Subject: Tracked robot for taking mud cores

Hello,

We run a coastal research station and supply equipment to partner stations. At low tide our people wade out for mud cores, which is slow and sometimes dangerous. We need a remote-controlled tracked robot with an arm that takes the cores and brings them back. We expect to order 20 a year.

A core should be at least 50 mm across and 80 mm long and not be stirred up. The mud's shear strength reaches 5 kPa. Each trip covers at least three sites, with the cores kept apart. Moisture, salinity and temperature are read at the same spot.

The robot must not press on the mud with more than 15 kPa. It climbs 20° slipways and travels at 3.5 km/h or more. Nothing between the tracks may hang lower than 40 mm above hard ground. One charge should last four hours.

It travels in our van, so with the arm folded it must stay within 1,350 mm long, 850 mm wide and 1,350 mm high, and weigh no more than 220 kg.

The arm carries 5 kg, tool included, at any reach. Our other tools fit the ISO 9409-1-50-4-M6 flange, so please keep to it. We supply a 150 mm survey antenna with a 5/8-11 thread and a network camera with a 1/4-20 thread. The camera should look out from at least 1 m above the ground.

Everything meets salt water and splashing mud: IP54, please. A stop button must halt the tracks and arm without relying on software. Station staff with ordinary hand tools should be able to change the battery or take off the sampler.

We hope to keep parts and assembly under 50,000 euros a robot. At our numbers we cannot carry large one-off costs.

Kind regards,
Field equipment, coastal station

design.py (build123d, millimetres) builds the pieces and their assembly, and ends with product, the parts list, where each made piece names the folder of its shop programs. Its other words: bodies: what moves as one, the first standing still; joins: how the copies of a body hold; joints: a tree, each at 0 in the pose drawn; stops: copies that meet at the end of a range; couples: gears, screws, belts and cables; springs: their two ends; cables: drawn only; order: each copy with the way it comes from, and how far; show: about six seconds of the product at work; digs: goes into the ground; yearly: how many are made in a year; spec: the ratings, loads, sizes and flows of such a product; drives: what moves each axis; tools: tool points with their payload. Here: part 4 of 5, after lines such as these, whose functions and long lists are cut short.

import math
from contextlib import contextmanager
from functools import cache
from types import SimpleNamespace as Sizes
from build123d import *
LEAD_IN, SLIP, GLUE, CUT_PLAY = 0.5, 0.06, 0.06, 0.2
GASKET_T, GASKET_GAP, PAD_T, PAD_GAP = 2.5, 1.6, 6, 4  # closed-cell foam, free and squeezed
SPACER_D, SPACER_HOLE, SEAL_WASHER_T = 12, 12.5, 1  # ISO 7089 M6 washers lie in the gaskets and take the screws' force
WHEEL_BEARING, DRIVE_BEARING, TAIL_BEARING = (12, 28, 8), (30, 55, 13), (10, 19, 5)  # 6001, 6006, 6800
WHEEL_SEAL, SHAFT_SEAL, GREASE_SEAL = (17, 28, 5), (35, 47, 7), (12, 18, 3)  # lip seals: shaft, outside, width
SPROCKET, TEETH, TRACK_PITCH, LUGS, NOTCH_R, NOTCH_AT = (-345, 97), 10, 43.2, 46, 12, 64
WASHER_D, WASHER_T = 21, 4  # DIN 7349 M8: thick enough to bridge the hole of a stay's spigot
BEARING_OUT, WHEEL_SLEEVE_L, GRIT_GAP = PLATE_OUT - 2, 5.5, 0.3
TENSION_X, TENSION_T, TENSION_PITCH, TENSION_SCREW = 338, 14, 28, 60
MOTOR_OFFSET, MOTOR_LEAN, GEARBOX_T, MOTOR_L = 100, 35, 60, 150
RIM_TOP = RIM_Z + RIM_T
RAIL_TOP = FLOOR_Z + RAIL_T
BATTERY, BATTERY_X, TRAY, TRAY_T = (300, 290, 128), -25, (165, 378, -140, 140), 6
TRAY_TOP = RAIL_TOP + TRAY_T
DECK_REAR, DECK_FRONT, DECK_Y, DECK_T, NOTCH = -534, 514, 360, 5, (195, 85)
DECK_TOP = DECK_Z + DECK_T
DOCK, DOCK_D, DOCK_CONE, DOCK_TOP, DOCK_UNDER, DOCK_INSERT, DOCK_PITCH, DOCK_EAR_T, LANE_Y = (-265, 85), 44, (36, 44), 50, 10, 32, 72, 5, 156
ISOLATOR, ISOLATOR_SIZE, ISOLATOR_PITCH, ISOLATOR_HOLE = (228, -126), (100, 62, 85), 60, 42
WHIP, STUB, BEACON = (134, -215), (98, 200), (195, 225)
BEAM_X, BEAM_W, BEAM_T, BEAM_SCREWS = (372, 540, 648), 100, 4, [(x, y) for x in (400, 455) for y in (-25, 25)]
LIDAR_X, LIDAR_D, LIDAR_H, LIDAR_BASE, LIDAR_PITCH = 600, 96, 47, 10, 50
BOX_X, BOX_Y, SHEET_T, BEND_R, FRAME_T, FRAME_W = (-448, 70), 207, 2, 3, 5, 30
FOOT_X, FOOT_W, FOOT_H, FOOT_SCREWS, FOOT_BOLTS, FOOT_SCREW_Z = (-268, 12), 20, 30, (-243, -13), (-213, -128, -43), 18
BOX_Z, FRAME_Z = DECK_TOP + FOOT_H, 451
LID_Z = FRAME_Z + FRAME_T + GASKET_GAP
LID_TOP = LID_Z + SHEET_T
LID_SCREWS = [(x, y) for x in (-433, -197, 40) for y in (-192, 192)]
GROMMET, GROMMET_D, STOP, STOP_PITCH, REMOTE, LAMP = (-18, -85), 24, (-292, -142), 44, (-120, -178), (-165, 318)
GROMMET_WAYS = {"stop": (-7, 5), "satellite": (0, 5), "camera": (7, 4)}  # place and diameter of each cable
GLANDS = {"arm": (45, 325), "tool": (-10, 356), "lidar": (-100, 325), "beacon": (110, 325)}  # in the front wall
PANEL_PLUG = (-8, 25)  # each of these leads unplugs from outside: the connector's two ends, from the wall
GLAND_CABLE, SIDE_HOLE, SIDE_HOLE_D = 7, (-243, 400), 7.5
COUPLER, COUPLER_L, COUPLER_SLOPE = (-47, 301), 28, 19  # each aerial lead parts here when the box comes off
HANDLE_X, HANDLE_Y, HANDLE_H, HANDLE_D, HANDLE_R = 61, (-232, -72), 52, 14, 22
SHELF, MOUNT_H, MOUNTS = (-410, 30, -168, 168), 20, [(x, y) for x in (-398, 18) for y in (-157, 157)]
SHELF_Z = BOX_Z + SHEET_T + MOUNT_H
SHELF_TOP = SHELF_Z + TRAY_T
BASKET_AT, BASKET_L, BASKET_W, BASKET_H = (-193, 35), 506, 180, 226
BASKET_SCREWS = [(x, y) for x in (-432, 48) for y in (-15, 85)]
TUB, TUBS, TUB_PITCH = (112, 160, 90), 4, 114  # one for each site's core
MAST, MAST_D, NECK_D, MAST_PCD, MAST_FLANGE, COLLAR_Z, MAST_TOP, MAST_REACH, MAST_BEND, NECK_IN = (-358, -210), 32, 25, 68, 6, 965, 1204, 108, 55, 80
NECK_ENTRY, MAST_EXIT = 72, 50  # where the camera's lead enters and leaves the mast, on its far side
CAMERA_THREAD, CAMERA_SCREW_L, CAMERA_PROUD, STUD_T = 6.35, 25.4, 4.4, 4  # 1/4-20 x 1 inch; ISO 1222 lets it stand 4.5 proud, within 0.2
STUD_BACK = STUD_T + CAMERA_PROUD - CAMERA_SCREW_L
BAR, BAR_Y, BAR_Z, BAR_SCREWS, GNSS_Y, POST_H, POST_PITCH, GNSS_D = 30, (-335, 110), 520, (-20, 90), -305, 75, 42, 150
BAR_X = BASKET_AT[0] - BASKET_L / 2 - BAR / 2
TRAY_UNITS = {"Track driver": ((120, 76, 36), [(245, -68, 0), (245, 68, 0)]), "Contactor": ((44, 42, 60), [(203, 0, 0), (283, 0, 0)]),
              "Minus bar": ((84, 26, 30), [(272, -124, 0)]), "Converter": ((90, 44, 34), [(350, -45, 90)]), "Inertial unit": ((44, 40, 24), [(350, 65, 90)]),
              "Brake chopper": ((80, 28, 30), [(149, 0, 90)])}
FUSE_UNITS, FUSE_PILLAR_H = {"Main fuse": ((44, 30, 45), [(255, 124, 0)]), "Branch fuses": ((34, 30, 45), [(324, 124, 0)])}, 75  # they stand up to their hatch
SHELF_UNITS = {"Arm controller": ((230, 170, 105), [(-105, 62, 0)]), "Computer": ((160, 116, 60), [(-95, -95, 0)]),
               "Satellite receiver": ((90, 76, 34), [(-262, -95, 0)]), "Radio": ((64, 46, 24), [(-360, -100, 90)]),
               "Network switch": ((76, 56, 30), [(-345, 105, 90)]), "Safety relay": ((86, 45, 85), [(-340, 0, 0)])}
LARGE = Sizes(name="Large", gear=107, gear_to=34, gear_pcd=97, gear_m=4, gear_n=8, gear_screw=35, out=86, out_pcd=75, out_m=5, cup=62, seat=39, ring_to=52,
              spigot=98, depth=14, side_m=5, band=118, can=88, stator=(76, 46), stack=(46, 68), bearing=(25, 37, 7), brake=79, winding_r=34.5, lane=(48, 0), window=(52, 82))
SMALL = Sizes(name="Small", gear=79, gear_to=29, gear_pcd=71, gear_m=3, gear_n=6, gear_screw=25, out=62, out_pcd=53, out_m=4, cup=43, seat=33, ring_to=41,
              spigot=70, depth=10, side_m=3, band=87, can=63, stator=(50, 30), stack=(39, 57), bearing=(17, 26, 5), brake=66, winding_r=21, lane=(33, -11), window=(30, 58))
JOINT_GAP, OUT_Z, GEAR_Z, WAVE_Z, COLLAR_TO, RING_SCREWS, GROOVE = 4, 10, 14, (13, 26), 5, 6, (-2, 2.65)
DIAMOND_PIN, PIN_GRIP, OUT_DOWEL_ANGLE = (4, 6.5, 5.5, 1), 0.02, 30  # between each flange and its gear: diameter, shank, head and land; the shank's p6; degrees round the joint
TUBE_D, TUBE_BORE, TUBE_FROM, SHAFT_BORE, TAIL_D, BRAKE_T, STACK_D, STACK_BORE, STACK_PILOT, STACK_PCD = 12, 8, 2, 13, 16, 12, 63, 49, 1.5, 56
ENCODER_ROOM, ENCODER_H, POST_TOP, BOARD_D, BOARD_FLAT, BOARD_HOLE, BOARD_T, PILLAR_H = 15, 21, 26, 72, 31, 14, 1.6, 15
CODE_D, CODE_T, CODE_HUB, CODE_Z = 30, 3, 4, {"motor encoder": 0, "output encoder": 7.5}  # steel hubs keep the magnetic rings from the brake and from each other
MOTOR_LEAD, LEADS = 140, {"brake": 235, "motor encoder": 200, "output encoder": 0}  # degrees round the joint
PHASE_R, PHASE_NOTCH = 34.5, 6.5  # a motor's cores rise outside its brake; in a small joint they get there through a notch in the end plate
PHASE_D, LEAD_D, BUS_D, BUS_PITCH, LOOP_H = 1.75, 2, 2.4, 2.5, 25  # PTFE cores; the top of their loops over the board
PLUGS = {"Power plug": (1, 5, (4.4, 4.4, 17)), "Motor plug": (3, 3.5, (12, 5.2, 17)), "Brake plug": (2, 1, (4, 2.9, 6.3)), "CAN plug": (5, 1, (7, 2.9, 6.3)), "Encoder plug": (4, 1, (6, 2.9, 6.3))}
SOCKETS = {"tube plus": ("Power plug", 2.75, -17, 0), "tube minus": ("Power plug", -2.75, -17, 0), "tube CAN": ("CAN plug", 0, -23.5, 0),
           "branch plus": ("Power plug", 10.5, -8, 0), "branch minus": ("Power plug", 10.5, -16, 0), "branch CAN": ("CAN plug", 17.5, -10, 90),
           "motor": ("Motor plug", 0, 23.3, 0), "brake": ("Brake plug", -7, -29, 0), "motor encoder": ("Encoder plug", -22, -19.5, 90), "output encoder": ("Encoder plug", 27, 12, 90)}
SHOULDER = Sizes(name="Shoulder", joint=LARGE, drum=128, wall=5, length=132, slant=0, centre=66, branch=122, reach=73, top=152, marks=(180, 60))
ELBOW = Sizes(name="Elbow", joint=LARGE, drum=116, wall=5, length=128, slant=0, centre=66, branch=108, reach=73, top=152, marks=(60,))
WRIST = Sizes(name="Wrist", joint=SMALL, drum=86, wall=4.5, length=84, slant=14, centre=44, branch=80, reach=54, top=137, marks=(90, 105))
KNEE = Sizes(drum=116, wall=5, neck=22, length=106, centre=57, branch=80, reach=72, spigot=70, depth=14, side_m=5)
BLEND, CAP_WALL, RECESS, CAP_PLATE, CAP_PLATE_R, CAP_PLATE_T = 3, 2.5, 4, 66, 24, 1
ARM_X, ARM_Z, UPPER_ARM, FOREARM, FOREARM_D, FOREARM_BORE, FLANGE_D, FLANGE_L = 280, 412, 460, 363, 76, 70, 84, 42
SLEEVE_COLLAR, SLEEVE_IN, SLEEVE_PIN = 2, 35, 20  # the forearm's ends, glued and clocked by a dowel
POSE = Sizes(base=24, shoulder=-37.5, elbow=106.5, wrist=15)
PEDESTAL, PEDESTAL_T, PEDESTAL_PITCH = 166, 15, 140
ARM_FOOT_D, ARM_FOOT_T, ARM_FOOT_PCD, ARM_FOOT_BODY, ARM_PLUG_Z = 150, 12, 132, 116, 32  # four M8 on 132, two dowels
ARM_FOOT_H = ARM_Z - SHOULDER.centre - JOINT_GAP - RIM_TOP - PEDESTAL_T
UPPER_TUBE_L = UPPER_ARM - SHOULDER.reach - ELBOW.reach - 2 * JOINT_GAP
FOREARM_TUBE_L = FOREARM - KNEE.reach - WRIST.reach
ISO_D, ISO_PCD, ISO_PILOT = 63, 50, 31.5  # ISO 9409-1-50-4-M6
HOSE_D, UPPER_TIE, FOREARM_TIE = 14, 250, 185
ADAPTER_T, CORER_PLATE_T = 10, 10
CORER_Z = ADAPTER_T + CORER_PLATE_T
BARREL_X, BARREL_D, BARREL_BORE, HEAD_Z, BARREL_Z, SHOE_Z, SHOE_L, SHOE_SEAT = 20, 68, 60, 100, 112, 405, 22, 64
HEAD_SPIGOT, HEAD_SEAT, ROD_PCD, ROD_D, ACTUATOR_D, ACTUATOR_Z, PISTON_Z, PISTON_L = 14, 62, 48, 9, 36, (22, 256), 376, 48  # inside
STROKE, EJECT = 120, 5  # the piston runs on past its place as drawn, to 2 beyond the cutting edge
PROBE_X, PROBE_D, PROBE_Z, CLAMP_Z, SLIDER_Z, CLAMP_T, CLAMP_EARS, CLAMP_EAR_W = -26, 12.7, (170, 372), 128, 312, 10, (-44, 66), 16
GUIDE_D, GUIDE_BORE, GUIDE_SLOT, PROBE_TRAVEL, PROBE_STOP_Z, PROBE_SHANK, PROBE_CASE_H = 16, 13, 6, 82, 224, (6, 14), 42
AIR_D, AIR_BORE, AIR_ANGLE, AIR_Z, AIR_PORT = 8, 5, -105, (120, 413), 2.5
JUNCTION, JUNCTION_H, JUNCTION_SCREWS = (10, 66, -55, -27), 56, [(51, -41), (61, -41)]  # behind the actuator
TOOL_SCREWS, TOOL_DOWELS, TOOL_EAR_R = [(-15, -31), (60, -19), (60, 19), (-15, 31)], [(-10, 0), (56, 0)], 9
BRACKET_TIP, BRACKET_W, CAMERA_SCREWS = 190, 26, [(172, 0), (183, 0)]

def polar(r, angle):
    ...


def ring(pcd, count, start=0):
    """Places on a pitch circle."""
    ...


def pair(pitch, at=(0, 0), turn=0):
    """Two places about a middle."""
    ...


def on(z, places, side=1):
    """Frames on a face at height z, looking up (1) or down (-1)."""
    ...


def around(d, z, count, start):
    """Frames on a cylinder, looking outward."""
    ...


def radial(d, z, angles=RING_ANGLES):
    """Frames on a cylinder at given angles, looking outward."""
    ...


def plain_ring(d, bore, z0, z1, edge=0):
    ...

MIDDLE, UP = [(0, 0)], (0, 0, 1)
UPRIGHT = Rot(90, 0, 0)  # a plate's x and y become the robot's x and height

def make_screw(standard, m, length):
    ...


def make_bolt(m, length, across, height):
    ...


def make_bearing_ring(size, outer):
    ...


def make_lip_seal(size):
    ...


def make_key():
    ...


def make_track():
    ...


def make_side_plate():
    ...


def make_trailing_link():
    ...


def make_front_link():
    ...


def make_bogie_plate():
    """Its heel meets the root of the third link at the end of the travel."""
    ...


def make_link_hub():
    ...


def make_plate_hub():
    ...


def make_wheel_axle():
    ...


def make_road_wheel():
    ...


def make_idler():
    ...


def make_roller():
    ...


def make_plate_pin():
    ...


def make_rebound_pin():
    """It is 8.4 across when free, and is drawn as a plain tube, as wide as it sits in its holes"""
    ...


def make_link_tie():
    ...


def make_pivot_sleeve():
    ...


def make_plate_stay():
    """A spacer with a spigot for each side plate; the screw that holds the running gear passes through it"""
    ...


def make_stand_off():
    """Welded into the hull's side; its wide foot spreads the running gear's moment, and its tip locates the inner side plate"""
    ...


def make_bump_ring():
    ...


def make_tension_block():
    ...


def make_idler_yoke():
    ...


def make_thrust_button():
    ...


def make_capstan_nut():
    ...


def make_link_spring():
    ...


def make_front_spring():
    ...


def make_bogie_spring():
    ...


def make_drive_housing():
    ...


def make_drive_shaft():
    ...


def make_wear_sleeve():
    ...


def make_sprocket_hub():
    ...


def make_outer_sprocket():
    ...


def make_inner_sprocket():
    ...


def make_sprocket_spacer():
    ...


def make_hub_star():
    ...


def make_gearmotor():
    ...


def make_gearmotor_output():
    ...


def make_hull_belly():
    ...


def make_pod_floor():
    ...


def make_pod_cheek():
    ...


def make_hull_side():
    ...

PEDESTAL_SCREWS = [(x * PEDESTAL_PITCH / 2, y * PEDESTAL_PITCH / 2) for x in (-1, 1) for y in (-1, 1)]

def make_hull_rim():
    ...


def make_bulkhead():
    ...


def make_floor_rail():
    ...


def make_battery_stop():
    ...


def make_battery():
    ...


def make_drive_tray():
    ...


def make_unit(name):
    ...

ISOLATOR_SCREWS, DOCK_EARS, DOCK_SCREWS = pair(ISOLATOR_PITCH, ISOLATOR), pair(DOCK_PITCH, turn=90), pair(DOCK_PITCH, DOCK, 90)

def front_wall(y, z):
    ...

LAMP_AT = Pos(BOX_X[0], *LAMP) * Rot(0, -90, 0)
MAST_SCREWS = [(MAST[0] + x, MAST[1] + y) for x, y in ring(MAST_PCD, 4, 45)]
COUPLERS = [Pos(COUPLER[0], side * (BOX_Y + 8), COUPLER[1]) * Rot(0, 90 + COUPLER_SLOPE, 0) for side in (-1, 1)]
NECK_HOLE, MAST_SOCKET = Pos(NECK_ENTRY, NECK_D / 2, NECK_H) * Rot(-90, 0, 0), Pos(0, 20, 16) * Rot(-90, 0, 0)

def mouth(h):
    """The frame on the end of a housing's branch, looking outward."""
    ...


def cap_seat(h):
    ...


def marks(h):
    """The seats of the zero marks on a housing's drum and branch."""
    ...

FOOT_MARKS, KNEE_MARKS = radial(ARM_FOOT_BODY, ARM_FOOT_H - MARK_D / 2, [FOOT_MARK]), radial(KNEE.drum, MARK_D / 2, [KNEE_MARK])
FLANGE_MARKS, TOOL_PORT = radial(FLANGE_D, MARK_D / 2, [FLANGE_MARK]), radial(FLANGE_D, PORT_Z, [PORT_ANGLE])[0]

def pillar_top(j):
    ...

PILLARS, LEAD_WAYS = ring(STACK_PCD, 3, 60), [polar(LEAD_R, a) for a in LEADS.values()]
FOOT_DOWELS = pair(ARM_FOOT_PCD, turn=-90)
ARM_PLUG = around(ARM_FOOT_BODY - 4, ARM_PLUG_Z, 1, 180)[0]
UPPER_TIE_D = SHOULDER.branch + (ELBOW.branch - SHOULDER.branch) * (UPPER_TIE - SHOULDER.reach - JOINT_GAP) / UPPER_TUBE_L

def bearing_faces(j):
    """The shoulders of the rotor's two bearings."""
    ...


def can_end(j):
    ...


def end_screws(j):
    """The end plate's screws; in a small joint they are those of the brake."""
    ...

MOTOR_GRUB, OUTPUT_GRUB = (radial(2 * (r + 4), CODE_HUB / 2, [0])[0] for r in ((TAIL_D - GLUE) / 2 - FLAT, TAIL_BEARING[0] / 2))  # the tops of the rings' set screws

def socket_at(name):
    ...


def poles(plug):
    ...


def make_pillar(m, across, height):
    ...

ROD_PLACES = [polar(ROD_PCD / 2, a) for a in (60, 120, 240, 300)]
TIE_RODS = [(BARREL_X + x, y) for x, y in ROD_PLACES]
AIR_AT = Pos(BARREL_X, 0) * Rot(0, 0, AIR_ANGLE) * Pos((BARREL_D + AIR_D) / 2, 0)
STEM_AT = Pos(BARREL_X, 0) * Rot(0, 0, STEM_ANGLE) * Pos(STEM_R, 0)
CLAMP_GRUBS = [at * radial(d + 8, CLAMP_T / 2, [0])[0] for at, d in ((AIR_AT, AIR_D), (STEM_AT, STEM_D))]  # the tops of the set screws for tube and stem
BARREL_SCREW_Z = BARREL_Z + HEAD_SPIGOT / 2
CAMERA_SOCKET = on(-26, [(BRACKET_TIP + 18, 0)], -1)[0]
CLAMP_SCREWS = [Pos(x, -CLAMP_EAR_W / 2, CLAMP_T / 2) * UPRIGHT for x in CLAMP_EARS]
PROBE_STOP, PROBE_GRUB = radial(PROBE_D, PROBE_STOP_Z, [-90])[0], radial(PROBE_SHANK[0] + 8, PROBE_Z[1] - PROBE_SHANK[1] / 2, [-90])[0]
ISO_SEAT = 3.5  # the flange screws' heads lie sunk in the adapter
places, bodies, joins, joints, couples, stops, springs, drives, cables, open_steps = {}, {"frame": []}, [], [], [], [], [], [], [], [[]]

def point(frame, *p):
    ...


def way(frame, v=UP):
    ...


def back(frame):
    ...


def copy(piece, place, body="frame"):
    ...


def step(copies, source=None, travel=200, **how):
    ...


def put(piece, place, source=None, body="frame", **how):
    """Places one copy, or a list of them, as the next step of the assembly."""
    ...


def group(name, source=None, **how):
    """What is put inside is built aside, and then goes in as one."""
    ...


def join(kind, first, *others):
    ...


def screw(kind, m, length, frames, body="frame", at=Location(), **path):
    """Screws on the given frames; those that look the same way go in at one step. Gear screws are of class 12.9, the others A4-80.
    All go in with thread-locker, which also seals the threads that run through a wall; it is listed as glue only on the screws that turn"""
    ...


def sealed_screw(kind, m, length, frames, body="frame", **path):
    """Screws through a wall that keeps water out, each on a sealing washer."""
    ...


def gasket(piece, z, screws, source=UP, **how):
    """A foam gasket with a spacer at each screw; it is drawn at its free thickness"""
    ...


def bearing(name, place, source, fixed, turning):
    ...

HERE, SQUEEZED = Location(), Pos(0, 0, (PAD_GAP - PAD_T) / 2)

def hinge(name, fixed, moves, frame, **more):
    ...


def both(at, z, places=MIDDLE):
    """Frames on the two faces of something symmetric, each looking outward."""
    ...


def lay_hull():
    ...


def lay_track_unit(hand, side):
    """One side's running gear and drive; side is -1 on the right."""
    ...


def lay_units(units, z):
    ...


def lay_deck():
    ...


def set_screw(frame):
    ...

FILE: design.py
def lay_box():
    put("Duct gasket", Pos(*DOCK, BOX_Z - PAD_GAP) * SQUEEZED, UP)
    with group("box", path=[[0, 0, 20], [-650, 0, 0]]):
        tub = put("Box tub", HERE)
        sides = [put("Box side", Pos(0, y, 0) * UPRIGHT, (0, source, 0)) for y, source in ((-BOX_Y, -1), (BOX_Y + SHEET_T, 1))]
        join("weld", tub, *sides)
        rib = put("Mast rib", Plane.YZ.offset(MAST[0] - FRAME_T / 2).location, UP)
        join("weld", rib, tub, sides[0])
        join("weld", put("Box frame", Pos(0, 0, FRAME_Z), UP), tub, rib, *sides)
        for wall, f in zip(sides, both(Pos(SIDE_HOLE[0], 0, SIDE_HOLE[1]) * UPRIGHT, BOX_Y + SHEET_T)):
            join("glue", wall, put("Side grommet", f, way(f)))
        for name, place in GLANDS.items():
            m = 25 if name == "tool" else 16
            put(f"Panel plug M{m}", front_wall(*place), (1, 0, 0))
            put(f"Gland nut M{m}", front_wall(*place) * Pos(0, 0, -SHEET_T - 5), path=[[-80, 0, 0], [0, 40, 0], [0, 0, 200]])
        put("Rear lamp", LAMP_AT, (-1, 0, 0))
        screw("Button", 6, 14, on(-SHEET_T, MIDDLE, -1), at=LAMP_AT, path=[[50, 0, 0], [0, 40, 0], [0, 0, 200]])
        put("Rubber mount", on(BOX_Z + SHEET_T, MOUNTS), UP)
        put("Box plug", Pos(*DOCK, DECK_TOP), UP)
        screw("Button", 5, 8, on(BOX_Z, MOUNTS + DOCK_SCREWS, -1))
        with group("shelf", UP):
            put("Equipment shelf", Pos(0, 0, SHELF_Z))
            lay_units(SHELF_UNITS, SHELF_TOP)
        screw("Button", 5, 12, on(SHELF_TOP, MOUNTS))
    screw("Button", 6, 16, [f for x in FOOT_SCREWS for f in both(Pos(x, 0, DECK_TOP + FOOT_SCREW_Z) * UPRIGHT, BOX_Y + SHEET_T)])
    put("Aerial coupler", COUPLERS, in_place="threaded")
    gasket("Lid gasket", FRAME_Z + FRAME_T, LID_SCREWS + BASKET_SCREWS + MAST_SCREWS, (-1, 0, 0), travel=600)
    with group("lid", path=[[0, 0, 10], [-650, 0, 0]]):
        lid = put("Box lid", HERE)
        join("weld", lid, put("Lid handle", Pos(HANDLE_X, HANDLE_Y[0], LID_TOP), UP))
        join("glue", lid, put("Grommet", Pos(*GROMMET, LID_TOP), UP))
        step([copy(name, Pos(*STOP, LID_TOP + 26 * k)) for k, name in enumerate(("Stop base", "Stop cover", "Stop button"))], UP)
        screw("Button", 5, 8, on(LID_Z, pair(STOP_PITCH, STOP), -1))
    screw("Button", 5, 10, on(LID_TOP, LID_SCREWS))
    with group("basket", path=[[0, 0, 5], [0, 400, 0]]):
        at = Pos(*BASKET_AT, LID_TOP)
        floor = put("Basket floor", at)
        walls = [put("Basket wall", at * Rot(0, 0, turn), UP, travel=250) for turn in (0, 180)]
        join("weld", floor, *walls)
        join("weld", *walls)
        with group("antenna", (-1, 0, 0)):
            top, flank = Pos(BAR_X, GNSS_Y, BAR_Z + BAR / 2), [Pos(BAR_X + BAR / 2, y, BAR_Z) * Rot(0, 90, 0) for y in BAR_SCREWS]
            put("Antenna bar", Pos(BAR_X, BAR_Y[1], BAR_Z) * UPRIGHT)
            for f in flank[::-1] + [top * Pos(*p) for p in pair(POST_PITCH, turn=90)]:
                put("Slot nut", f, (0, -1, 0), travel=460)
            put("Antenna post", top, UP)
            screw("Cap", 6, 16, on(8, pair(POST_PITCH, turn=90)), at=top)
            put("Satellite antenna", top * Pos(0, 0, POST_H), UP)
        screw("Button", 6, 10, [f * Pos(0, 0, SHEET_T) for f in flank])
    sealed_screw("Button", 5, 12, on(LID_TOP + SHEET_T, BASKET_SCREWS))
    for sample in put("Sample tub", [at * Pos((k - (TUBS - 1) / 2) * TUB_PITCH, 0, SHEET_T) for k in range(TUBS)], UP, travel=BASKET_H):
        join("rests", sample, floor)
    foot, collar, head = Pos(*MAST, LID_TOP), Pos(*MAST, COLLAR_Z), Pos(MAST[0] + MAST_REACH, MAST[1], MAST_TOP) * Rot(0, 90, 0)
    put("Mast foot", foot, UP)
    screw("Button", 5, 16, on(LID_TOP + MAST_FLANGE, MAST_SCREWS))
    mast = put("Mast tube", foot * Pos(0, 0, MAST_FLANGE), UP)
    join("glue", mast, put("Side grommet", foot * around(MAST_D, MAST_FLANGE + MAST_EXIT, 1, 90)[0], (0, 1, 0), travel=30))
    set_screw(foot * around(MAST_D, 25, 1, 90)[0])
    put("Mast collar", collar, UP)
    set_screw(collar * around(MAST_D, -8, 1, 90)[0])
    neck = put("Mast neck", collar * Pos(0, 0, -NECK_IN), UP)
    set_screw(collar * around(NECK_D, 8, 1, 90)[0])
    join("glue", neck, put("Side grommet", collar * Pos(0, 0, -NECK_IN) * NECK_HOLE, (0, 1, 0), travel=30))
    with group("mast camera", way(head)):  # the screw turns, and the camera stays upright
        put("Camera stud", head)
        put("Mast camera", head * Pos(0, 0, STUD_T), way(head))
        put("Camera screw", head * on(STUD_BACK, MIDDLE, -1)[0], back(head), travel=30)
    put("Camera plug", head * Pos(0, 0, STUD_T) * MAST_SOCKET, (0, 1, 0), travel=20)
    screw("Button", 4, 8, around(NECK_D, -8, 1, 90), at=head)
    join("rests", put("Hand controller", Pos(*REMOTE, LID_TOP), (0, -1, 0)), lid)


def into(frame, turn):
    """The frame of a joint whose output spigot sits in the given mouth, or of what sits on a joint's spigot."""
    return frame * Pos(0, 0, JOINT_GAP) * Rot(0, 0, turn)


def at_end(frame, h):
    """The frame of a housing whose branch faces the given frame."""
    return frame * Rot(180, 0, 0) * mouth(h).inverse()


OUTPUT = Rot(180, 0, 0)
J1 = Pos(ARM_X, 0, ARM_Z - SHOULDER.centre) * Rot(0, 0, POSE.base - 90)
J2 = into(J1 * mouth(SHOULDER), 180 - POSE.shoulder)
UPPER_TUBE = J2 * mouth(SHOULDER) * Pos(0, 0, JOINT_GAP)
J3 = at_end(UPPER_TUBE * Pos(0, 0, UPPER_TUBE_L + JOINT_GAP), ELBOW)
KNEE_AT = into(J3 * OUTPUT, 180 + POSE.elbow)
FORE_TUBE = KNEE_AT * mouth(KNEE)
J4 = at_end(FORE_TUBE * Pos(0, 0, FOREARM_TUBE_L), WRIST)
J5 = at_end(into(J4 * OUTPUT, 180 - POSE.wrist), WRIST)
J6 = at_end(into(J5 * OUTPUT, -90), WRIST)
FLANGE_AT = into(J6 * OUTPUT, 180)
TOOL = FLANGE_AT * Pos(0, 0, FLANGE_L)
BARREL, PROBE = TOOL * Pos(BARREL_X, 0), TOOL * Pos(PROBE_X, 0)
ARM_FOOT = Pos(ARM_X, 0, RIM_TOP + PEDESTAL_T)


def lay_joint(name, h, at, case, out, mate, source, span, carried=False):
    """Builds a joint aside and puts it on, without its cap. case and out are the bodies of its housing and its flange; the flange's screw holes face those of mate.
    carried: the housing turns and the flange stands."""
    j, rotor, rear, front = h.joint, name + " rotor", way(at), back(at)
    toward = way(at.inverse() * mate, (1, 0, 0))
    turned_at = at * Rot(0, 0, math.degrees(math.atan2(toward[1], toward[0])))
    first, second = bearing_faces(j)
    stack = at * Pos(0, 0, j.brake + BRAKE_T)
    keyed = Rot(0, 0, 0 if j is LARGE else 180)  # a key reaches the set screws through the branch, or over the low side of the rim

    def lay_brake():
        step([copy(j.name + " brake", at * Pos(0, 0, j.brake), case), copy(j.name + " brake disc", at * keyed * Pos(0, 0, j.brake), rotor)], rear)
        put("Motor encoder ring", stack * keyed, rear, rotor)
        grub(stack * keyed * MOTOR_GRUB, rotor)

    with group(name + " joint", source):
        shell = put(h.name + " housing", at, None, case)
        join("glue", shell, put(j.name + " joint ring", at, front, case))
        with group(name + " motor", front):
            can = put(j.name + " motor can", at, None, case)
            near = bearing(j.name + " rotor bearing", at * Pos(0, 0, first - j.bearing[2]), rear, case, rotor)
            stator = put(j.name + " stator", at, rear, case)
            with group(rotor, rear):
                shaft = put(j.name + " rotor shaft", at * keyed, None, rotor)
                magnets = put(j.name + " rotor", at, rear, rotor)
            with group(name + " end plate", rear):
                plate = put(j.name + " end plate", at, None, case)
                far = bearing(j.name + " rotor bearing", at * Pos(0, 0, second), front, case, rotor)
            if j is LARGE:
                screw("Cap", 3, 16, on(j.brake, end_screws(j)), case, at)
                join("glue", plate, put("Lead sleeve", at * Pos(*polar(j.winding_r, MOTOR_LEAD), j.stack[1] + 1), rear, case))
                lay_brake()
        if j is SMALL:  # its motor goes in with the cores upright; they are laid out through the notch, and the brake follows from behind
            lay_brake()
        _, spline, wave = step([copy(j.name + " flexspline", at, case), copy(j.name + " circular spline", turned_at, out), copy(j.name + " wave generator", at * keyed, rotor)], front)
        screw("Gear", j.gear_m, j.gear_screw, on(GEAR_Z, ring(j.gear_pcd, j.gear_n, 180 / j.gear_n), -1), case, at)
        join("press", wave, put("Grease seal", at * Pos(0, 0, WAVE_Z[0]), front, rotor))
        lay_marks(shell, at, marks(h), case)
        with group(name + " flange", front):
            flange = put(j.name + " flange", turned_at, None, out)
            tube = put(j.name + " centre tube", at, rear, out)
            join("glue", flange, tube)
            join("press", flange, put("Diamond pin", turned_at * Rot(0, 0, OUT_DOWEL_ANGLE) * Pos(j.out_pcd / 2, 0, OUT_Z - DIAMOND_PIN[1]), rear, out))
            put(j.name + " O ring", at * Pos(0, 0, GROOVE[0] + GROOVE[1] / 2), None, out, in_place="opened")
        screw("Gear", j.out_m, 16, on(2, ring(j.out_pcd, RING_SCREWS), -1), out, turned_at)
        code = stack * Pos(0, 0, CODE_Z["output encoder"]) * keyed
        put("Output encoder ring", code, rear, out)
        grub(code * OUTPUT_GRUB, out)
        with group(name + " encoders", rear):
            cup = put("Encoder housing", stack, None, case)
            tail = bearing("Tail bearing", stack * Pos(0, 0, ENCODER_ROOM), front, case, out)
            join("glue", cup, *put("Read head", [stack * Pos(0, 0, z + CODE_HUB) * Rot(0, 0, LEADS[lead]) for lead, z in CODE_Z.items()], front, case))
            join("glue", cup, *put("Lead bush", [stack * Pos(*p) for p in LEAD_WAYS], rear, case), put("Bus bush", stack, rear, case))
        screw("Cap", 3, 40 if j is LARGE else 45, on(ENCODER_H, ring(STACK_PCD, 3)), case, stack)
        join("glue", cup, put("Heat pad", stack, rear, case))
        with group(name + " board", rear):
            board = put("Driver board", stack * Pos(0, 0, POST_TOP), None, case)
            join("solder", board, *step([copy(plug, at * board_top(j) * socket_at(lead), case) for lead, (plug, *_) in SOCKETS.items()], rear, 20))
        put("Pillar", [stack * f for f in on(POST_TOP + BOARD_T, PILLARS)], rear, case)
    join("glue", can, stator)
    join("glue", shaft, magnets, wave)
    join("press", shaft, near[1], far[1])
    for seat, race in ((can, near[0]), (plate, far[0]), (cup, tail[0]), (tube, tail[1])):
        join("press", seat, race)
    hinge(name, *((out, case) if carried else (case, out)), at, range=span)  # the bare arm's; the controller keeps it off the vehicle and within the hose's slack
    hinge(rotor, case, rotor, at)
    couples.append({"follows": rotor, "drive": name, "ratio": -101 if carried else 101, "between": [wave, spline], "unit": True})
    drives.append({"joint": name, "by": [stator, magnets], "rated": 140 if j is LARGE else 28, "peak": 204 if j is LARGE else 70, "speed": 180, "brake": True})  # the large gear's limits for mean and repeated torque
    (u, v), rises, level = polar(j.winding_r, MOTOR_LEAD), polar(PHASE_R, MOTOR_LEAD), can_end(j) + 2
    cores = ring(2.1, 3) if j is LARGE else [polar(k * (PHASE_D + 0.1), MOTOR_LEAD - 90) for k in (-1, 0, 1)]  # bundled in the sleeve, or side by side in the notch
    for (x, y), pole in zip(cores, poles("Motor plug")):
        up = (rises[0] + x, rises[1] + y)
        notch = [] if j is LARGE else [(u + x, v + y, level), (*up, level)]
        cable(PHASE_D, on_body(case, at, (u + x, v + y, j.stack[1]), *notch), plugged(case, at, j, up, "motor", pole, LOOP_H - 1 + pole[0] / 3))
    for lead, place in zip(LEADS, LEAD_WAYS):
        start = CODE_Z[lead] + CODE_HUB + CODE_T if lead in CODE_Z else 0
        cable(LEAD_D, on_body(case, stack, (*place, start)), plugged(case, at, j, place, lead, loop=PILLAR_H - 1))


def lay_cap(h, at, body):
    """Closes a joint, once the bus is plugged into its board."""
    put(h.name + " gasket", at * cap_seat(h) * Pos(0, 0, (GASKET_GAP - GASKET_T) / 2), way(at), body)
    cap = put(h.name + " cap", at, way(at), body)
    sealed_screw("Button", 3, 10, [at * f for f in on(pillar_top(h.joint) + 3, PILLARS)], body, path=[way(at, (0, 0, 35))])
    if h.joint is LARGE:
        join("snap", put("Cap plate", at * Pos(0, 0, h.top - RECESS), way(at), body, travel=20), cap)
    else:
        join("press", cap, *put("Screw plug", [at * f for f in on(h.top - 4, PILLARS)], way(at), body))


def board_top(j):
    return Pos(0, 0, pillar_top(j) - PILLAR_H)


def plugged(body, at, j, rises_at, name, pole=(0, 0), loop=LOOP_H):
    """The corners of a core that comes up past a joint's board and loops over into its plug."""
    top = at * board_top(j)
    return on_body(body, top, (*rises_at, loop)) + on_body(body, top * socket_at(name), (*pole, loop), (*pole, PLUGS[SOCKETS[name][0]][2][2]))


def grub(frame, body):
    put("Set screw M3x4", frame, way(frame), body, travel=8)


def lay_marks(host, at, frames, body):
    join("press", host, *[put("Zero mark", at * f, way(at * f), body, travel=5) for f in frames])


def on_body(body, frame, *corners):
    return [(body, (frame * Pos(*c)).position) for c in corners]


def cable(d, *runs, finish="black rubber", bend=3.3):
    """A cable along corners, rounded to a radius of so many diameters where there is room."""
    owners, corners = zip(*sum(runs, []))
    legs = [b - a for a, b in zip(corners, corners[1:])]
    needs = [0] + [bend * d * math.tan(math.radians(a.get_angle(b)) / 2) for a, b in zip(legs, legs[1:])] + [0]
    room = [1] + [min(1, (leg.length - 0.2) / (a + b + 1e-9)) for leg, a, b in zip(legs, needs, needs[1:])] + [1]
    cuts = [need * min(room[k:k + 2]) for k, need in enumerate(needs)]
    through = [[owners[k + end], point(Pos(corners[k + end] + leg.normalized() * cuts[k + end] * (1 - 2 * end))), way(HERE, tuple(leg.normalized()))] for k, leg in enumerate(legs) for end in (0, 1)]
    cables.append({"d": d, "finish": finish, "through": through})


def screw_ring(frame, d, j, body):
    """The radial screws of a mouth."""
    screw("Sunk", j.side_m, 12 if d - j.spigot < 16 else 16 if d - j.spigot < 22 else 20, radial(d, -j.depth / 2), body, frame)


def lay_arm():
    at = Pos(ARM_X, 0, RIM_TOP)
    pedestal = put("Pedestal", at, UP)
    screw("Cap", 8, 25, on(PEDESTAL_T, PEDESTAL_SCREWS), at=at)
    join("press", pedestal, *put("Dowel 6x24", [at * f for f in on(2, FOOT_DOWELS)], UP))
    lay_marks(put("Arm foot", ARM_FOOT, UP), ARM_FOOT, FOOT_MARKS, "frame")
    screw("Cap", 8, 25, on(ARM_FOOT_T, ring(ARM_FOOT_PCD, 4, 45)), at=ARM_FOOT)
    put("Arm plug", ARM_FOOT * ARM_PLUG, (-1, 0, 0), travel=20)
    with group("arm", UP):
        lay_joint("base", SHOULDER, J1, "turret", "frame", ARM_FOOT, None, [-180 - POSE.base, 180 - POSE.base], True)
        lay_joint("shoulder", SHOULDER, J2, "upper arm", "turret", J1 * mouth(SHOULDER), way(J2), [POSE.shoulder - 90, POSE.shoulder + 90], True)
        screw_ring(J1 * mouth(SHOULDER), SHOULDER.branch, LARGE, "turret")
        put("Shoulder tube seal", J2 * mouth(SHOULDER) * SQUEEZED, way(UPPER_TUBE), "upper arm")
        upper = put("Upper arm tube", UPPER_TUBE, way(UPPER_TUBE), "upper arm")
        screw_ring(J2 * mouth(SHOULDER), SHOULDER.branch, LARGE, "upper arm")
        put("Elbow tube seal", J3 * mouth(ELBOW) * SQUEEZED, way(UPPER_TUBE), "upper arm")
        lay_joint("elbow", ELBOW, J3, "upper arm", "forearm", KNEE_AT, way(UPPER_TUBE), [POSE.elbow - 160, POSE.elbow + 160])
        screw_ring(J3 * mouth(ELBOW), ELBOW.branch, LARGE, "upper arm")
        lay_marks(put("Elbow knee", KNEE_AT, way(KNEE_AT), "forearm"), KNEE_AT, KNEE_MARKS, "forearm")
        screw_ring(KNEE_AT * OUTPUT, KNEE.drum, LARGE, "forearm")
        with group("forearm tube", way(FORE_TUBE)):
            fore = put("Forearm tube", FORE_TUBE, None, "forearm")
            for name, end in (("Knee sleeve", FORE_TUBE), ("Wrist sleeve", J4 * mouth(WRIST))):
                join("glue", fore, put(name, end, back(end), "forearm"))
                pin = end * radial(FOREARM_D, SLEEVE_PIN, [180])[0]
                join("press", fore, put("Dowel 4x10", pin * Pos(0, 0, -10), way(pin), "forearm", travel=15))
        screw_ring(FORE_TUBE, KNEE.branch, KNEE, "forearm")
        for name, frame, case, out, mate, span in (("wrist 1", J4, "forearm", "inner wrist", J5 * mouth(WRIST), [-180 - POSE.wrist, 180 - POSE.wrist]),
                                                   ("wrist 2", J5, "inner wrist", "outer wrist", J6 * mouth(WRIST), [-180, 180]), ("wrist 3", J6, "outer wrist", "tool", FLANGE_AT, [-360, 360])):
            lay_joint(name, WRIST, frame, case, out, mate, back(frame * mouth(WRIST)), span)
            screw_ring(frame * mouth(WRIST), WRIST.branch, SMALL, case)
        flange = put("Tool flange", FLANGE_AT, way(TOOL), "tool")
        screw_ring(FLANGE_AT * OUTPUT, FLANGE_D, SMALL, "tool")
        lay_marks(flange, FLANGE_AT, FLANGE_MARKS, "tool")
        put("Port plug", FLANGE_AT * TOOL_PORT, way(FLANGE_AT * TOOL_PORT), "tool", travel=12)
        join("press", flange, put("Dowel 6x16", TOOL * Pos(ISO_PCD / 2, 0, -8), way(TOOL), "tool"))
        lay_corer()
        join("tie", put("Upper arm tie", UPPER_TIE_AT, None, "upper arm", in_place="tied"), upper)
        join("tie", put("Forearm tie", FOREARM_TIE_AT, None, "forearm", in_place="tied"), fore)
    screw_ring(ARM_FOOT * Pos(0, 0, ARM_FOOT_H), ARM_FOOT_BODY, LARGE, "frame")
    # Each length of the bus was drawn through its centre tube, plugs and all, as that joint was put on; now it is plugged in
    for h, frame, body in ((SHOULDER, J1, "turret"), (SHOULDER, J2, "upper arm"), (ELBOW, J3, "upper arm"), (WRIST, J4, "forearm"), (WRIST, J5, "inner wrist"), (WRIST, J6, "outer wrist")):
        lay_cap(h, frame, body)


UPPER_TIE_AT = J2 * mouth(SHOULDER) * Pos(0, 0, UPPER_TIE - SHOULDER.reach) * Rot(0, 0, 90)
FOREARM_TIE_AT = FORE_TUBE * Pos(0, 0, FOREARM_TIE - KNEE.reach) * Rot(0, 0, -32)


def lay_corer():
    down, up = way(TOOL), back(TOOL)
    adapter = put("Tool adapter", TOOL, down, "tool")
    screw("Cap", 6, 16, on(ISO_SEAT, ring(ISO_PCD, 4, 45)), "tool", TOOL)
    join("press", adapter, *put("Dowel 4x10", [TOOL * f for f in on(ADAPTER_T - 6, TOOL_DOWELS)], down, "tool"))
    with group("corer", down):  # built, wired and tried on the bench
        put("Corer plate", TOOL * Pos(0, 0, ADAPTER_T), None, "tool")
        put("Tie rod", [TOOL * f for f in on(CORER_Z, TIE_RODS, -1)], down, "tool")
        put("Wrist camera", TOOL, down, "tool")
        put("Tool hub", TOOL * Pos(0, 0, CORER_Z), down, "tool")
        screw("Cap", 4, 16, on(ADAPTER_T, CAMERA_SCREWS + JUNCTION_SCREWS, -1), "tool", TOOL)
        put("Camera plug", TOOL * CAMERA_SOCKET, up, "tool", travel=20)
        with group("piston drive", down):
            put("Barrel head", BARREL, None, "tool")
            actuator = step([copy("Actuator", BARREL, "tool"), copy("Actuator rod", BARREL, "piston")], up, 320)
            screw("Cap", 4, 12, on(HEAD_Z - 4, pair(ROD_PCD), -1), "tool", BARREL)
        screw("Cap", 6, 35, on(BARREL_Z + HEAD_SPIGOT, ROD_PLACES), "tool", BARREL)
        put("Piston", BARREL * Pos(0, 0, PISTON_Z), down, "piston", travel=30)
        put("Piston seal", BARREL * Pos(0, 0, PISTON_Z + 6), None, "piston", in_place="opened")
        with group("barrel", down, travel=330):
            barrel = put("Barrel", BARREL, None, "tool")
            join("glue", barrel, put("Cutting shoe", BARREL * Pos(0, 0, SHOE_Z), down, "tool"))
            clamp = put("Probe clamp", TOOL * Pos(0, 0, CLAMP_Z), down, "tool", travel=320)
            guide = put("Probe guide", PROBE, up, "tool")
            screw("Cap", 4, 16, CLAMP_SCREWS, "tool", TOOL * Pos(0, 0, CLAMP_Z))
            slider = put("Probe slider", TOOL * Pos(0, 0, SLIDER_Z), down, "probe")
            rod = put("Probe rod", PROBE, down, "probe", travel=280)
            screw("Cap", 4, 16, CLAMP_SCREWS[:1], "probe", TOOL * Pos(0, 0, SLIDER_Z))
            keeper = screw("Cap", 3, 6, [PROBE_STOP], "probe", PROBE)[0]
            put("Soil probe", PROBE * Pos(0, 0, PROBE_Z[1]), down, "probe")
            grub(PROBE * PROBE_GRUB, "probe")
            coil = put("Probe spring", PROBE * Pos(0, 0, CORER_Z), up, "tool")
        screw("Button", 4, 10, around(BARREL_D, BARREL_SCREW_Z, 3, 90), "tool", BARREL)
        with group("air tube", down, travel=330):
            tip = put("Vent tip", TOOL * AIR_AT, None, "tool")
            join("press", tip, put("Valve sleeve", TOOL * AIR_AT, up, "tool", travel=30))
            put("Air tube", TOOL * AIR_AT, up, "tool", travel=30)
        put("Temperature needle", TOOL * STEM_AT, down, "tool", travel=330)
        for f in CLAMP_GRUBS:
            grub(TOOL * Pos(0, 0, CLAMP_Z) * f, "tool")
    screw("Cap", 5, 20, on(CORER_Z, TOOL_SCREWS), "tool", TOOL)
    join("clamp", clamp, barrel, guide)
    join("clamp", slider, rod)
    joints.append({"name": "probe", "type": "slide", "on": "tool", "moves": "probe", "at": point(PROBE, 0, 0, PROBE_STOP_Z), "axis": up, "range": [0, PROBE_TRAVEL]})
    stops.extend({"joint": "probe", "at": at, "between": [piece, guide]} for at, piece in ((0, keeper), (PROBE_TRAVEL, slider)))
    springs.append({"copy": coil, "from": ["tool", point(PROBE, 0, 0, CORER_Z)], "to": ["probe", point(PROBE, 0, 0, PROBE_Z[0])]})
    joints.append({"name": "piston", "type": "slide", "on": "tool", "moves": "piston", "at": point(BARREL, 0, 0, ACTUATOR_Z[1]), "axis": up, "range": [-EJECT, STROKE - EJECT]})
    drives.append({"joint": "piston", "by": actuator, "rated": 300, "peak": 400, "speed": 20, "brake": True})  # no brake: its screw locks itself


# ======== Cables, inside

def terminal(name, along, k=0):
    """A socket on the strip of an electric unit."""
    (_, _, height), copies = {**TRAY_UNITS, **SHELF_UNITS}[name]
    x, y, turn = copies[k]
    return Vector(x, y, (TRAY_TOP if name in TRAY_UNITS else SHELF_TOP) + height) + Vector(*polar(along, turn))


def from_stud(name, along, z, out=30):
    """The start of a lead on the inboard side of a fuse holder, which leaves the top free for a hand."""
    (_, width, _), [(x, y, _)] = FUSE_UNITS[name]
    return [(x + along, y - width / 2 - v, z) for v in (0, out)]


def rise(start, z):
    return [start, (start.X, start.Y, z)]


def drop(z, end):
    return rise(end, z)[::-1]


def wire(d, *corners, **how):
    cable(d, on_body("frame", HERE, *corners), **how)


def jumper(d, start, z, end, **how):
    wire(d, *rise(start, z), *drop(z, end), **how)


def lay_hull_cables():
    red, pole_x, pole_z = {"finish": "red rubber"}, BATTERY_X + BATTERY[0] / 2 + 8, RAIL_TOP + 100
    loop_z, (contactor_l, _, _), contactors = 218, *TRAY_UNITS["Contactor"]
    (main, [(main_x, _, _)]), (branch, [(fuse_x, fuse_y, _)]) = FUSE_UNITS.values()

    def from_isolator(across, x):
        """Down from the deck and forward into a loop, which pays out as the tray is drawn back."""
        y = ISOLATOR[1] + across
        return [(ISOLATOR[0], y, DECK_TOP), (ISOLATOR[0], y, loop_z), (x, y, loop_z)]

    wire(8, *from_stud("Main fuse", -12, pole_z, 79), (pole_x, 30, pole_z), **red)
    wire(8, *from_isolator(2, 350), (350, 25, loop_z), *from_stud("Main fuse", 12, loop_z, 84)[::-1], **red)
    wire(8, *from_isolator(12, 340), (340, -58, loop_z), (189, -58, loop_z), *drop(loop_z, terminal("Contactor", -14)), **red)
    wire(4, *from_isolator(-11, 365), (365, 50, loop_z), *from_stud("Branch fuses", 11, loop_z, 59)[::-1], **red)  # the charging socket to its own fuse,
    wire(4, (fuse_x - branch[0] / 2, fuse_y + 9, loop_z), (main_x + main[0] / 2, fuse_y + 9, loop_z), **red)  # and on to the battery's side of the isolator
    wire(4, *from_isolator(-16, 350), (350, ISOLATOR[1] - 16, 190), *drop(190, terminal("Minus bar", 6)))
    wire(4, *from_isolator(-6, 359), (359, 10, loop_z), (359, 10, 165), (contactors[1][0] + contactor_l / 2, 10, 165))  # the socket's interlock, in the second contactor's coil circuit
    jumper(8, terminal("Contactor", 12), 199, terminal("Contactor", -14, 1), **red)
    wire(8, *from_stud("Branch fuses", -8, 218), (290, 45, 230), *drop(230, terminal("Contactor", -4)), **red)  # for the converter
    wire(8, *from_stud("Branch fuses", 2, 207, 50), *drop(207, terminal("Contactor", 14, 1)), **red)  # for the arm
    wire(4, *from_stud("Branch fuses", 11, 195), *drop(195, terminal("Converter", 34)), **red)
    wire(8, (pole_x, -30, pole_z), (165, -30, pole_z), *drop(190, terminal("Minus bar", -30)))
    jumper(6, terminal("Brake chopper", -16), 170, terminal("Track driver", -52))  # both poles, behind the contactors
    wire(5, *from_stud("Branch fuses", -10, 194, 20), (322, 20, 178), *drop(178, terminal("Minus bar", 18)))
    jumper(4, terminal("Minus bar", 30), 168, terminal("Converter", -34))
    for k, side in enumerate((-1, 1)):
        jumper(8, terminal("Contactor", 8 * k - 3, 1), 199, terminal("Track driver", 36, k), **red)
        jumper(8, terminal("Minus bar", 12 * k - 18), 175 + 9 * k, terminal("Track driver", 6, k))
        x, z, _ = Vector(*SPROCKET) + Vector(*polar(MOTOR_OFFSET, 90 + side * MOTOR_LEAN))
        for d, along, level, y in ((8, -22, 176, 75), (5, -38, 165, 50)):  # motor and brake; encoder
            way_round = [(-196, -LANE_Y, level), (-196, -y - 35, level), (-196, -y, z)] if side < 0 else [(-262, LANE_Y, level), (-304, y, z)]
            wire(d, *rise(terminal("Track driver", along, k), level), (180, side * LANE_Y, level), *way_round, (x + 48.6, side * y, z))

    def end_of(k, level, out):
        """From the control socket in a contactor's end to the lane beside the battery."""
        x = contactors[k][0] + math.copysign(contactor_l / 2, out)
        return [(x, 0, level), (x + out, 0, level), (x + out, LANE_Y, level)]

    (driver, (right, left)), (converter, [(x, y, _)]) = TRAY_UNITS["Track driver"], TRAY_UNITS["Converter"]
    rear = right[0] - driver[0] / 2
    risers = ((9, [(fuse_x, fuse_y + branch[1] / 2, 208), (fuse_x, LANE_Y + 13, 208), (0, LANE_Y, 208)], 449, terminal("Arm controller", -96)),
              (7, [*rise(terminal("Converter", 8), 188), (372, 20, 188), (372, LANE_Y, 188)], 431, terminal("Computer", -70)),  # 24 V and 12 V
              (4, [(left[0], left[1] + driver[1] / 2, 140), (left[0], LANE_Y, 140)], 445, terminal("Safety relay", -23)),  # the left track's safe torque off and brake supply
              (4, end_of(1, 158, 17), 435, terminal("Safety relay", 34)), (4, end_of(0, 152, -22), 416, terminal("Safety relay", 26)),  # coils and mirror contacts
              (4, [(x, y + converter[0] / 2, 128), (x, 18, 128), (322, 18, 128), (322, LANE_Y, 128)], 434, terminal("Safety relay", -37)),  # 48 V for the safety rails
              (5, [*rise(terminal("Inertial unit", 10), 197), (364, 110, 197), (364, LANE_Y, 197)], 417, terminal("Computer", -58)),  # CAN
              (4, [(rear, -40, 134), (rear - 14, -40, 134), (rear - 14, LANE_Y, 134)], 422, terminal("Safety relay", -30)))  # the right track's safe torque off and brake supply
    for (d, start, top, end), (u, v) in zip(risers, MIDDLE + ring(24, len(risers) - 1)):
        level, pole = start[-1][2], Vector(DOCK[0] + u, DOCK[1] + v, DECK_TOP)
        wire(d, *start, (-248, LANE_Y, level), *drop(level, pole - (0, 0, DOCK_UNDER)))
        jumper(d, pole + (0, 0, DOCK_TOP), top, end)
    jumper(4, terminal("Inertial unit", -8), 165, terminal("Track driver", 50, 1))
    jumper(4, terminal("Track driver", -8, 1), 163, terminal("Track driver", -8))

def lay_box_cables():
    for start, z, end in ((("Computer", -46), 399, ("Network switch", -24)), (("Computer", -34), 427, ("Satellite receiver", 32)), (("Computer", 20), 446, ("Arm controller", 20)),
                          (("Network switch", -8), 404, ("Radio", 20)), (("Computer", -22), 447, ("Safety relay", 18)), (("Safety relay", 2), 450, ("Arm controller", -80)),
                          (("Network switch", 24), 445, ("Arm controller", -64))):
        jumper(5, terminal(*start), z, terminal(*end), finish="grey rubber")
    wire(4, (BOX_X[0], LAMP[0], LAMP[1] + 16), (BOX_X[0] + 36, LAMP[0], LAMP[1] + 16), (BOX_X[0] + 60, LAMP[0], 391), *drop(391, terminal("Computer", -10)))

    def from_wall(lead):
        return [(BOX_X[1] + x, *GLANDS[lead]) for x in (PANEL_PLUG[1], 72)]

    inside = BOX_X[1] + PANEL_PLUG[0]
    for lead, unit in (("tool", "Arm controller"), ("lidar", "Computer"), ("beacon", "Arm controller")):
        (length, _, _), [(x, _, _)] = SHELF_UNITS[unit]
        wire(GLAND_CABLE, (x + length / 2, *GLANDS[lead]), (inside, *GLANDS[lead]))
    lying, lidar_z, (arm_y, arm_z) = DECK_TOP + 4, RIM_TOP + BEAM_T + 9, GLANDS["arm"]
    plug = (ARM_FOOT * ARM_PLUG * Pos(0, 0, PANEL_PLUG[1])).position
    wire(GLAND_CABLE, *rise(terminal("Arm controller", 100), 445), (39, arm_y, 445), (39, arm_y, arm_z), (inside, arm_y, arm_z))
    wire(GLAND_CABLE, from_wall("arm")[0], (125, arm_y, arm_z), plug - (35, 0, 0), plug)
    wire(GLAND_CABLE, *from_wall("lidar"), (155, -145, 280), (185, -192, lying), (285, -186, lying), (330, -110, 280), (400, -62, 294), (445, -10, 276), (495, 0, lidar_z), (LIDAR_X - LIDAR_D / 2 - 9, 0, lidar_z), bend=9)
    wire(GLAND_CABLE, *from_wall("beacon"), (130, 170, 280), (125, BEACON[1], lying + 5), (BEACON[0] - 35, BEACON[1], lying + 5))
    for side, along, (x, y), r in ((-1, -20, WHIP, 25), (1, 4, STUB, 20)):  # aerial leads
        out = side * (BOX_Y + 22)
        wire(4, *rise(terminal("Radio", along), SIDE_HOLE[1] + 8), (-380, side * 150, SIDE_HOLE[1]), (SIDE_HOLE[0], side * 165, SIDE_HOLE[1]), (SIDE_HOLE[0], out, SIDE_HOLE[1]),
             (-160, side * (BOX_Y + 9), 350), *[point(COUPLERS[side > 0], 0, 0, z) for z in (-COUPLER_L, COUPLER_L)], (20, out, 278), (55, y + side * 2, lying + 4), (x - r, y, lying + 4))

    def to_grommet(name, level, end):
        """Along the lid, down through the grommet and to a socket."""
        y = GROMMET_WAYS[name][0]
        v = GROMMET[1] + y
        return [(-230, v + y, LID_TOP + 3), (-95, v, LID_TOP + 3), (-62, v, LID_TOP + 24), (GROMMET[0], v, LID_TOP + 24), (GROMMET[0], v, level), *drop(level, end)]

    socket_x, (mast_x, mast_y), exit_z = BAR_X - 50, MAST, LID_TOP + MAST_FLANGE + MAST_EXIT
    wire(5, (socket_x, GNSS_Y, BAR_Z + BAR / 2 + POST_H - 6), (socket_x, GNSS_Y, 566), (-465, -255, 546), (-405, -255, 520), (-350, -262, 520), (-316, -215, 522), (-345, -176, 512), (-402, -190, 490),
         (-415, -240, 474), (-448, -215, 466), (-400, -120, LID_TOP + 3), *to_grommet("satellite", 432, terminal("Satellite receiver", 16)), bend=4)
    wire(5, (STOP[0] + 51, STOP[1], LID_TOP + 12), (STOP[0] + 72, STOP[1], LID_TOP + 12), (STOP[0] + 90, GROMMET[1] - 10, LID_TOP + 3), *to_grommet("stop", 440, terminal("Safety relay", -16))[1:])
    plug = Vector(mast_x + MAST_REACH + STUD_T + MAST_SOCKET.position.Z, mast_y + MAST_SOCKET.position.Y + 20, MAST_TOP)
    wire(4, plug, plug + (0, 16, 0), (mast_x + NECK_ENTRY, plug.Y + 16, MAST_TOP), (mast_x + NECK_ENTRY, mast_y - 5, MAST_TOP), (mast_x + 32, mast_y - 4, MAST_TOP),
         (mast_x, mast_y - 4, MAST_TOP - 32), (mast_x, mast_y - 4, exit_z), (mast_x, mast_y + 45, exit_z),
         (mast_x + 10, GROMMET[1] + 10, LID_TOP + 3), *to_grommet("camera", 441, terminal("Network switch", 8)))

    arm_plane = Pos(ARM_X, 0, 0) * Rot(0, 0, POSE.base - 90)
    through_tie = lambda d, askew=0: [((d + HOSE_D) / 2 + 1, askew * z, z + 2.5) for z in (-25, 25)]
    (hose_y, hose_z), hose_x, low, hub_y = GLANDS["tool"], 150, DECK_TOP + GASKET_GAP + DECK_T + HOSE_D / 2, JUNCTION_SCREWS[0][1]
    slack = [(hose_x, y, z) for y, z in ((hose_y, hose_z), (150, hose_z), (150, low), (-72, low), (-72, hose_z))]  # the loop that the base's swing takes up
    cable(HOSE_D, on_body("frame", HERE, from_wall("tool")[0], *slack),
          on_body("turret", arm_plane, (100, -95, 385)), on_body("upper arm", arm_plane, (140, -128, 465)), on_body("upper arm", UPPER_TIE_AT, *through_tie(UPPER_TIE_D)),
          on_body("upper arm", arm_plane, (92, -250, 655), (52, -222, 720)), on_body("forearm", arm_plane, (72, -192, 826), (78, -326, 853), (46, -272, 932)),
          on_body("forearm", FOREARM_TIE_AT, *through_tie(FOREARM_D, 0.65)),
          on_body("forearm", arm_plane, (200, -30, 865)), on_body("inner wrist", arm_plane, (240, 40, 885)),  # the bight that the wrists take up
          on_body("tool", TOOL, (-40, hub_y, 34), (JUNCTION[0], hub_y, 34)), bend=5)


def lay_bus_core(k):
    """Plus (1), the cable with the CAN pair and the two safety rails (0) or minus (-1), from the arm's plug from board to board."""
    kind, off, finish = ("CAN", "plus", "minus")[k], k * BUS_PITCH, ("grey rubber", "red rubber", "black rubber")[k]

    def up_tube(body, at, j):
        return on_body(body, at, (off, 0, -JOINT_GAP)) + plugged(body, at, j, (off, 0), "tube " + kind)

    def up_lane(body, at, j):
        lane = (j.lane[0], j.lane[1] + off)
        corners = [(*lane, SHOULDER.centre)] if j is LARGE else [(34.5, off - 3, j.window[1]), (*lane, j.brake + BRAKE_T)]
        return on_body(body, at, *corners) + plugged(body, at, j, lane, "branch " + kind)

    runs = [(on_body("frame", ARM_FOOT * ARM_PLUG, (-off, 0, -8)), on_body("turret", J1, (off, 0, ARM_PLUG_Z - ARM_FOOT_H - JOINT_GAP + off)), up_tube("turret", J1, LARGE)[1:]),
            (up_lane("turret", J1, LARGE)[::-1], up_tube("upper arm", J2, LARGE)),
            (up_lane("upper arm", J2, LARGE)[::-1], up_lane("upper arm", J3, LARGE)),
            (up_tube("upper arm", J3, LARGE)[::-1], on_body("forearm", KNEE_AT, (0, off, KNEE.centre)), up_lane("forearm", J4, SMALL))]
    for body, frame, next_body, next_frame in (("forearm", J4, "inner wrist", J5), ("inner wrist", J5, "outer wrist", J6)):
        runs.append((up_tube(body, frame, SMALL)[::-1], on_body(next_body, next_frame, (46, off, WRIST.centre)), up_lane(next_body, next_frame, SMALL)))
    for run in runs:
        cable(BUS_D, *run, finish=finish)


def lay_tool_cables():
    (rear, front, _, _), y, under, camera_x = JUNCTION, JUNCTION_SCREWS[0][1], CORER_Z + JUNCTION_H, BRACKET_TIP + 18
    cable(4, on_body("tool", TOOL, (camera_x, 0, -46), (camera_x, 0, -70), (camera_x - 52, 10, -70), (135, 24, 25), (90, y, 66), (front, y, 66)), bend=6)
    cable(4, on_body("tool", TOOL, (BARREL_X, y, under), (BARREL_X, y, under + 14), (BARREL_X, -ACTUATOR_D / 2, under + 14)))
    cable(4, on_body("probe", PROBE, (-10, -18, PROBE_Z[1]), (-10, -18, SLIDER_Z)), on_body("tool", PROBE, (4, y, 64)), on_body("tool", TOOL, (rear, y, 64)))  # it bows out as the probe rises
    cable(1.5, on_body("tool", TOOL * STEM_AT, (0, 0, AIR_Z[0]), (0, 0, under)))


def lay_cables():
    lay_hull_cables()
    lay_box_cables()
    for k in (1, 0, -1):
        lay_bus_core(k)
    lay_tool_cables()


lay_hull()
lay_track_unit("right", -1)
lay_track_unit("left", 1)
lay_deck()
lay_arm()
lay_box()
lay_cables()


def placed(piece, name):
    return [place * piece for place in places[name]]


if __name__ == "__main__":
    assembly = Compound(children=[
        *placed(make_hull_belly(), "Hull belly"),  # Hull belly
        *placed(make_floor_rail(), "Floor rail"),  # Floor rail
        *placed(make_battery_stop(), "Battery stop"),  # Battery stop
        *placed(make_bulkhead(), "Bulkhead"),  # Bulkhead
        *placed(make_hull_side(), "Hull side"),  # Hull side
        *placed(make_pod_floor(), "Pod floor"),  # Pod floor
        *placed(make_pod_cheek(), "Pod cheek"),  # Pod cheek
        *placed(make_hull_rim(), "Hull rim"),  # Hull rim
        *placed(make_gearmotor(), "Gearmotor"),  # Gearmotor
        *placed(make_gearmotor_output(), "Gearmotor output"),  # Gearmotor output
        *placed(make_drive_housing(), "Drive housing"),  # Drive housing
        *placed(make_lip_seal(SHAFT_SEAL), "Shaft seal"),  # Shaft seal
        *placed(make_bearing_ring(DRIVE_BEARING, outer=True), "Drive bearing outer ring"),  # Drive bearing outer ring
        *placed(make_bearing_ring(DRIVE_BEARING, outer=False), "Drive bearing inner ring"),  # Drive bearing inner ring
        *placed(make_drive_shaft(), "Drive shaft"),  # Drive shaft
        *placed(make_wear_sleeve(), "Wear sleeve"),  # Wear sleeve
        *placed(make_key(), "Key"),  # Key
        *placed(plain_ring(11, 6.2, 0, SEAL_WASHER_T), "Sealing washer M6"),  # Sealing washer M6
        *placed(make_screw("ISO4762", 6, 6), "Cap screw M6x6"),  # Cap screw M6x6
        *placed(make_screw("ISO4762", 6, 25), "Cap screw M6x25"),  # Cap screw M6x25
        *placed(make_inner_sprocket(), "Inner sprocket"),  # Inner sprocket
        *placed(make_sprocket_hub(), "Sprocket hub"),  # Sprocket hub
        *placed(make_sprocket_spacer(), "Sprocket spacer"),  # Sprocket spacer
        *placed(make_outer_sprocket(), "Outer sprocket"),  # Outer sprocket
        *placed(make_hub_star(), "Hub star"),  # Hub star
        *placed(make_screw("ISO4762", 6, 60), "Cap screw M6x60"),  # Cap screw M6x60
        *placed(make_screw("ISO4762", 5, 55), "Cap screw M5x55"),  # Cap screw M5x55
        *placed(make_screw("ISO7380", 8, 16), "Button screw M8x16"),  # Button screw M8x16
        *placed(make_side_plate(), "Side plate"),  # Side plate
        *placed(make_plate_pin(), "Plate pin"),  # Plate pin
        *placed(make_plate_stay(), "Plate stay"),  # Plate stay
        *placed(make_plate_hub(), "Plate hub"),  # Plate hub
        *placed(make_idler_yoke(), "Idler yoke"),  # Idler yoke
        *placed(make_thrust_button(), "Thrust button"),  # Thrust button
        *placed(make_screw("ISO7380", 6, 20), "Button screw M6x20"),  # Button screw M6x20
        *placed(make_rebound_pin(), "Rebound pin"),  # Rebound pin
        *placed(make_tension_block(), "Tension block"),  # Tension block
        *placed(make_capstan_nut(), "Capstan nut"),  # Capstan nut
        *placed(make_bolt(8, TENSION_SCREW, 13, 5.3), "Hexagon screw M8x60"),  # Hexagon screw M8x60
        *placed(make_trailing_link(), "Trailing link"),  # Trailing link
        *placed(make_front_link(), "Front link"),  # Front link
        *placed(make_link_hub(), "Link hub"),  # Link hub
        *placed(make_pivot_sleeve(), "Pivot sleeve"),  # Pivot sleeve
        *placed(make_link_tie(), "Link tie"),  # Link tie
        *placed(make_link_spring(), "Link spring"),  # Link spring
        *placed(make_screw("ISO7380", 6, 16), "Button screw M6x16"),  # Button screw M6x16
        *placed(make_bump_ring(), "Bump ring"),  # Bump ring
        *placed(make_front_spring(), "Front spring"),  # Front spring
        *placed(make_bogie_plate(), "Bogie plate"),  # Bogie plate
        *placed(make_bogie_spring(), "Bogie spring"),  # Bogie spring
        *placed(make_screw("ISO7380", 8, 20), "Button screw M8x20"),  # Button screw M8x20
        *placed(make_screw("ISO7380", 5, 16), "Button screw M5x16"),  # Button screw M5x16
        *placed(make_bearing_ring(WHEEL_BEARING, outer=True), "Wheel bearing outer ring"),  # Wheel bearing outer ring
        *placed(make_bearing_ring(WHEEL_BEARING, outer=False), "Wheel bearing inner ring"),  # Wheel bearing inner ring
        *placed(make_wheel_axle(), "Wheel axle"),  # Wheel axle
        *placed(make_lip_seal(WHEEL_SEAL), "Wheel seal"),  # Wheel seal
        *placed(plain_ring(WHEEL_SEAL[0], WHEEL_BEARING[0], 0, WHEEL_SLEEVE_L, LEAD_IN), "Wheel sleeve"),  # Wheel sleeve
        *placed(make_road_wheel(), "Road wheel"),  # Road wheel
        *placed(make_roller(), "Roller"),  # Roller
        *placed(make_idler(), "Idler"),  # Idler
        *placed(make_stand_off(), "Stand off"),  # Stand off
        *placed(plain_ring(WASHER_D, 8.4, 0, WASHER_T), "Washer M8"),  # Washer M8
        *placed(make_screw("ISO4762", 8, 80), "Cap screw M8x80"),  # Cap screw M8x80
        *placed(make_track(), "Track"),  # Track
        *placed(make_drive_tray(), "Drive tray"),  # Drive tray
        *placed(make_unit("Track driver"), "Track driver"),  # Track driver
        *placed(make_unit("Contactor"), "Contactor"),  # Contactor
        *placed(make_unit("Minus bar"), "Minus bar"),  # Minus bar
        *placed(make_pillar(4, 8, FUSE_PILLAR_H), "Fuse pillar"),  # Fuse pillar
        *placed(make_unit("Main fuse"), "Main fuse"),  # Main fuse
        *placed(make_unit("Branch fuses"), "Branch fuses"),  # Branch fuses
        *placed(make_unit("Converter"), "Converter"),  # Converter
        *placed(make_unit("Inertial unit"), "Inertial unit"),  # Inertial unit
        *placed(make_unit("Brake chopper"), "Brake chopper"),  # Brake chopper
        *placed(make_screw("ISO4762", 4, 8), "Cap screw M4x8"),  # Cap screw M4x8
        *placed(make_screw("ISO4762", 6, 12), "Cap screw M6x12"),  # Cap screw M6x12
        *placed(make_battery(), "Battery"),  # Battery
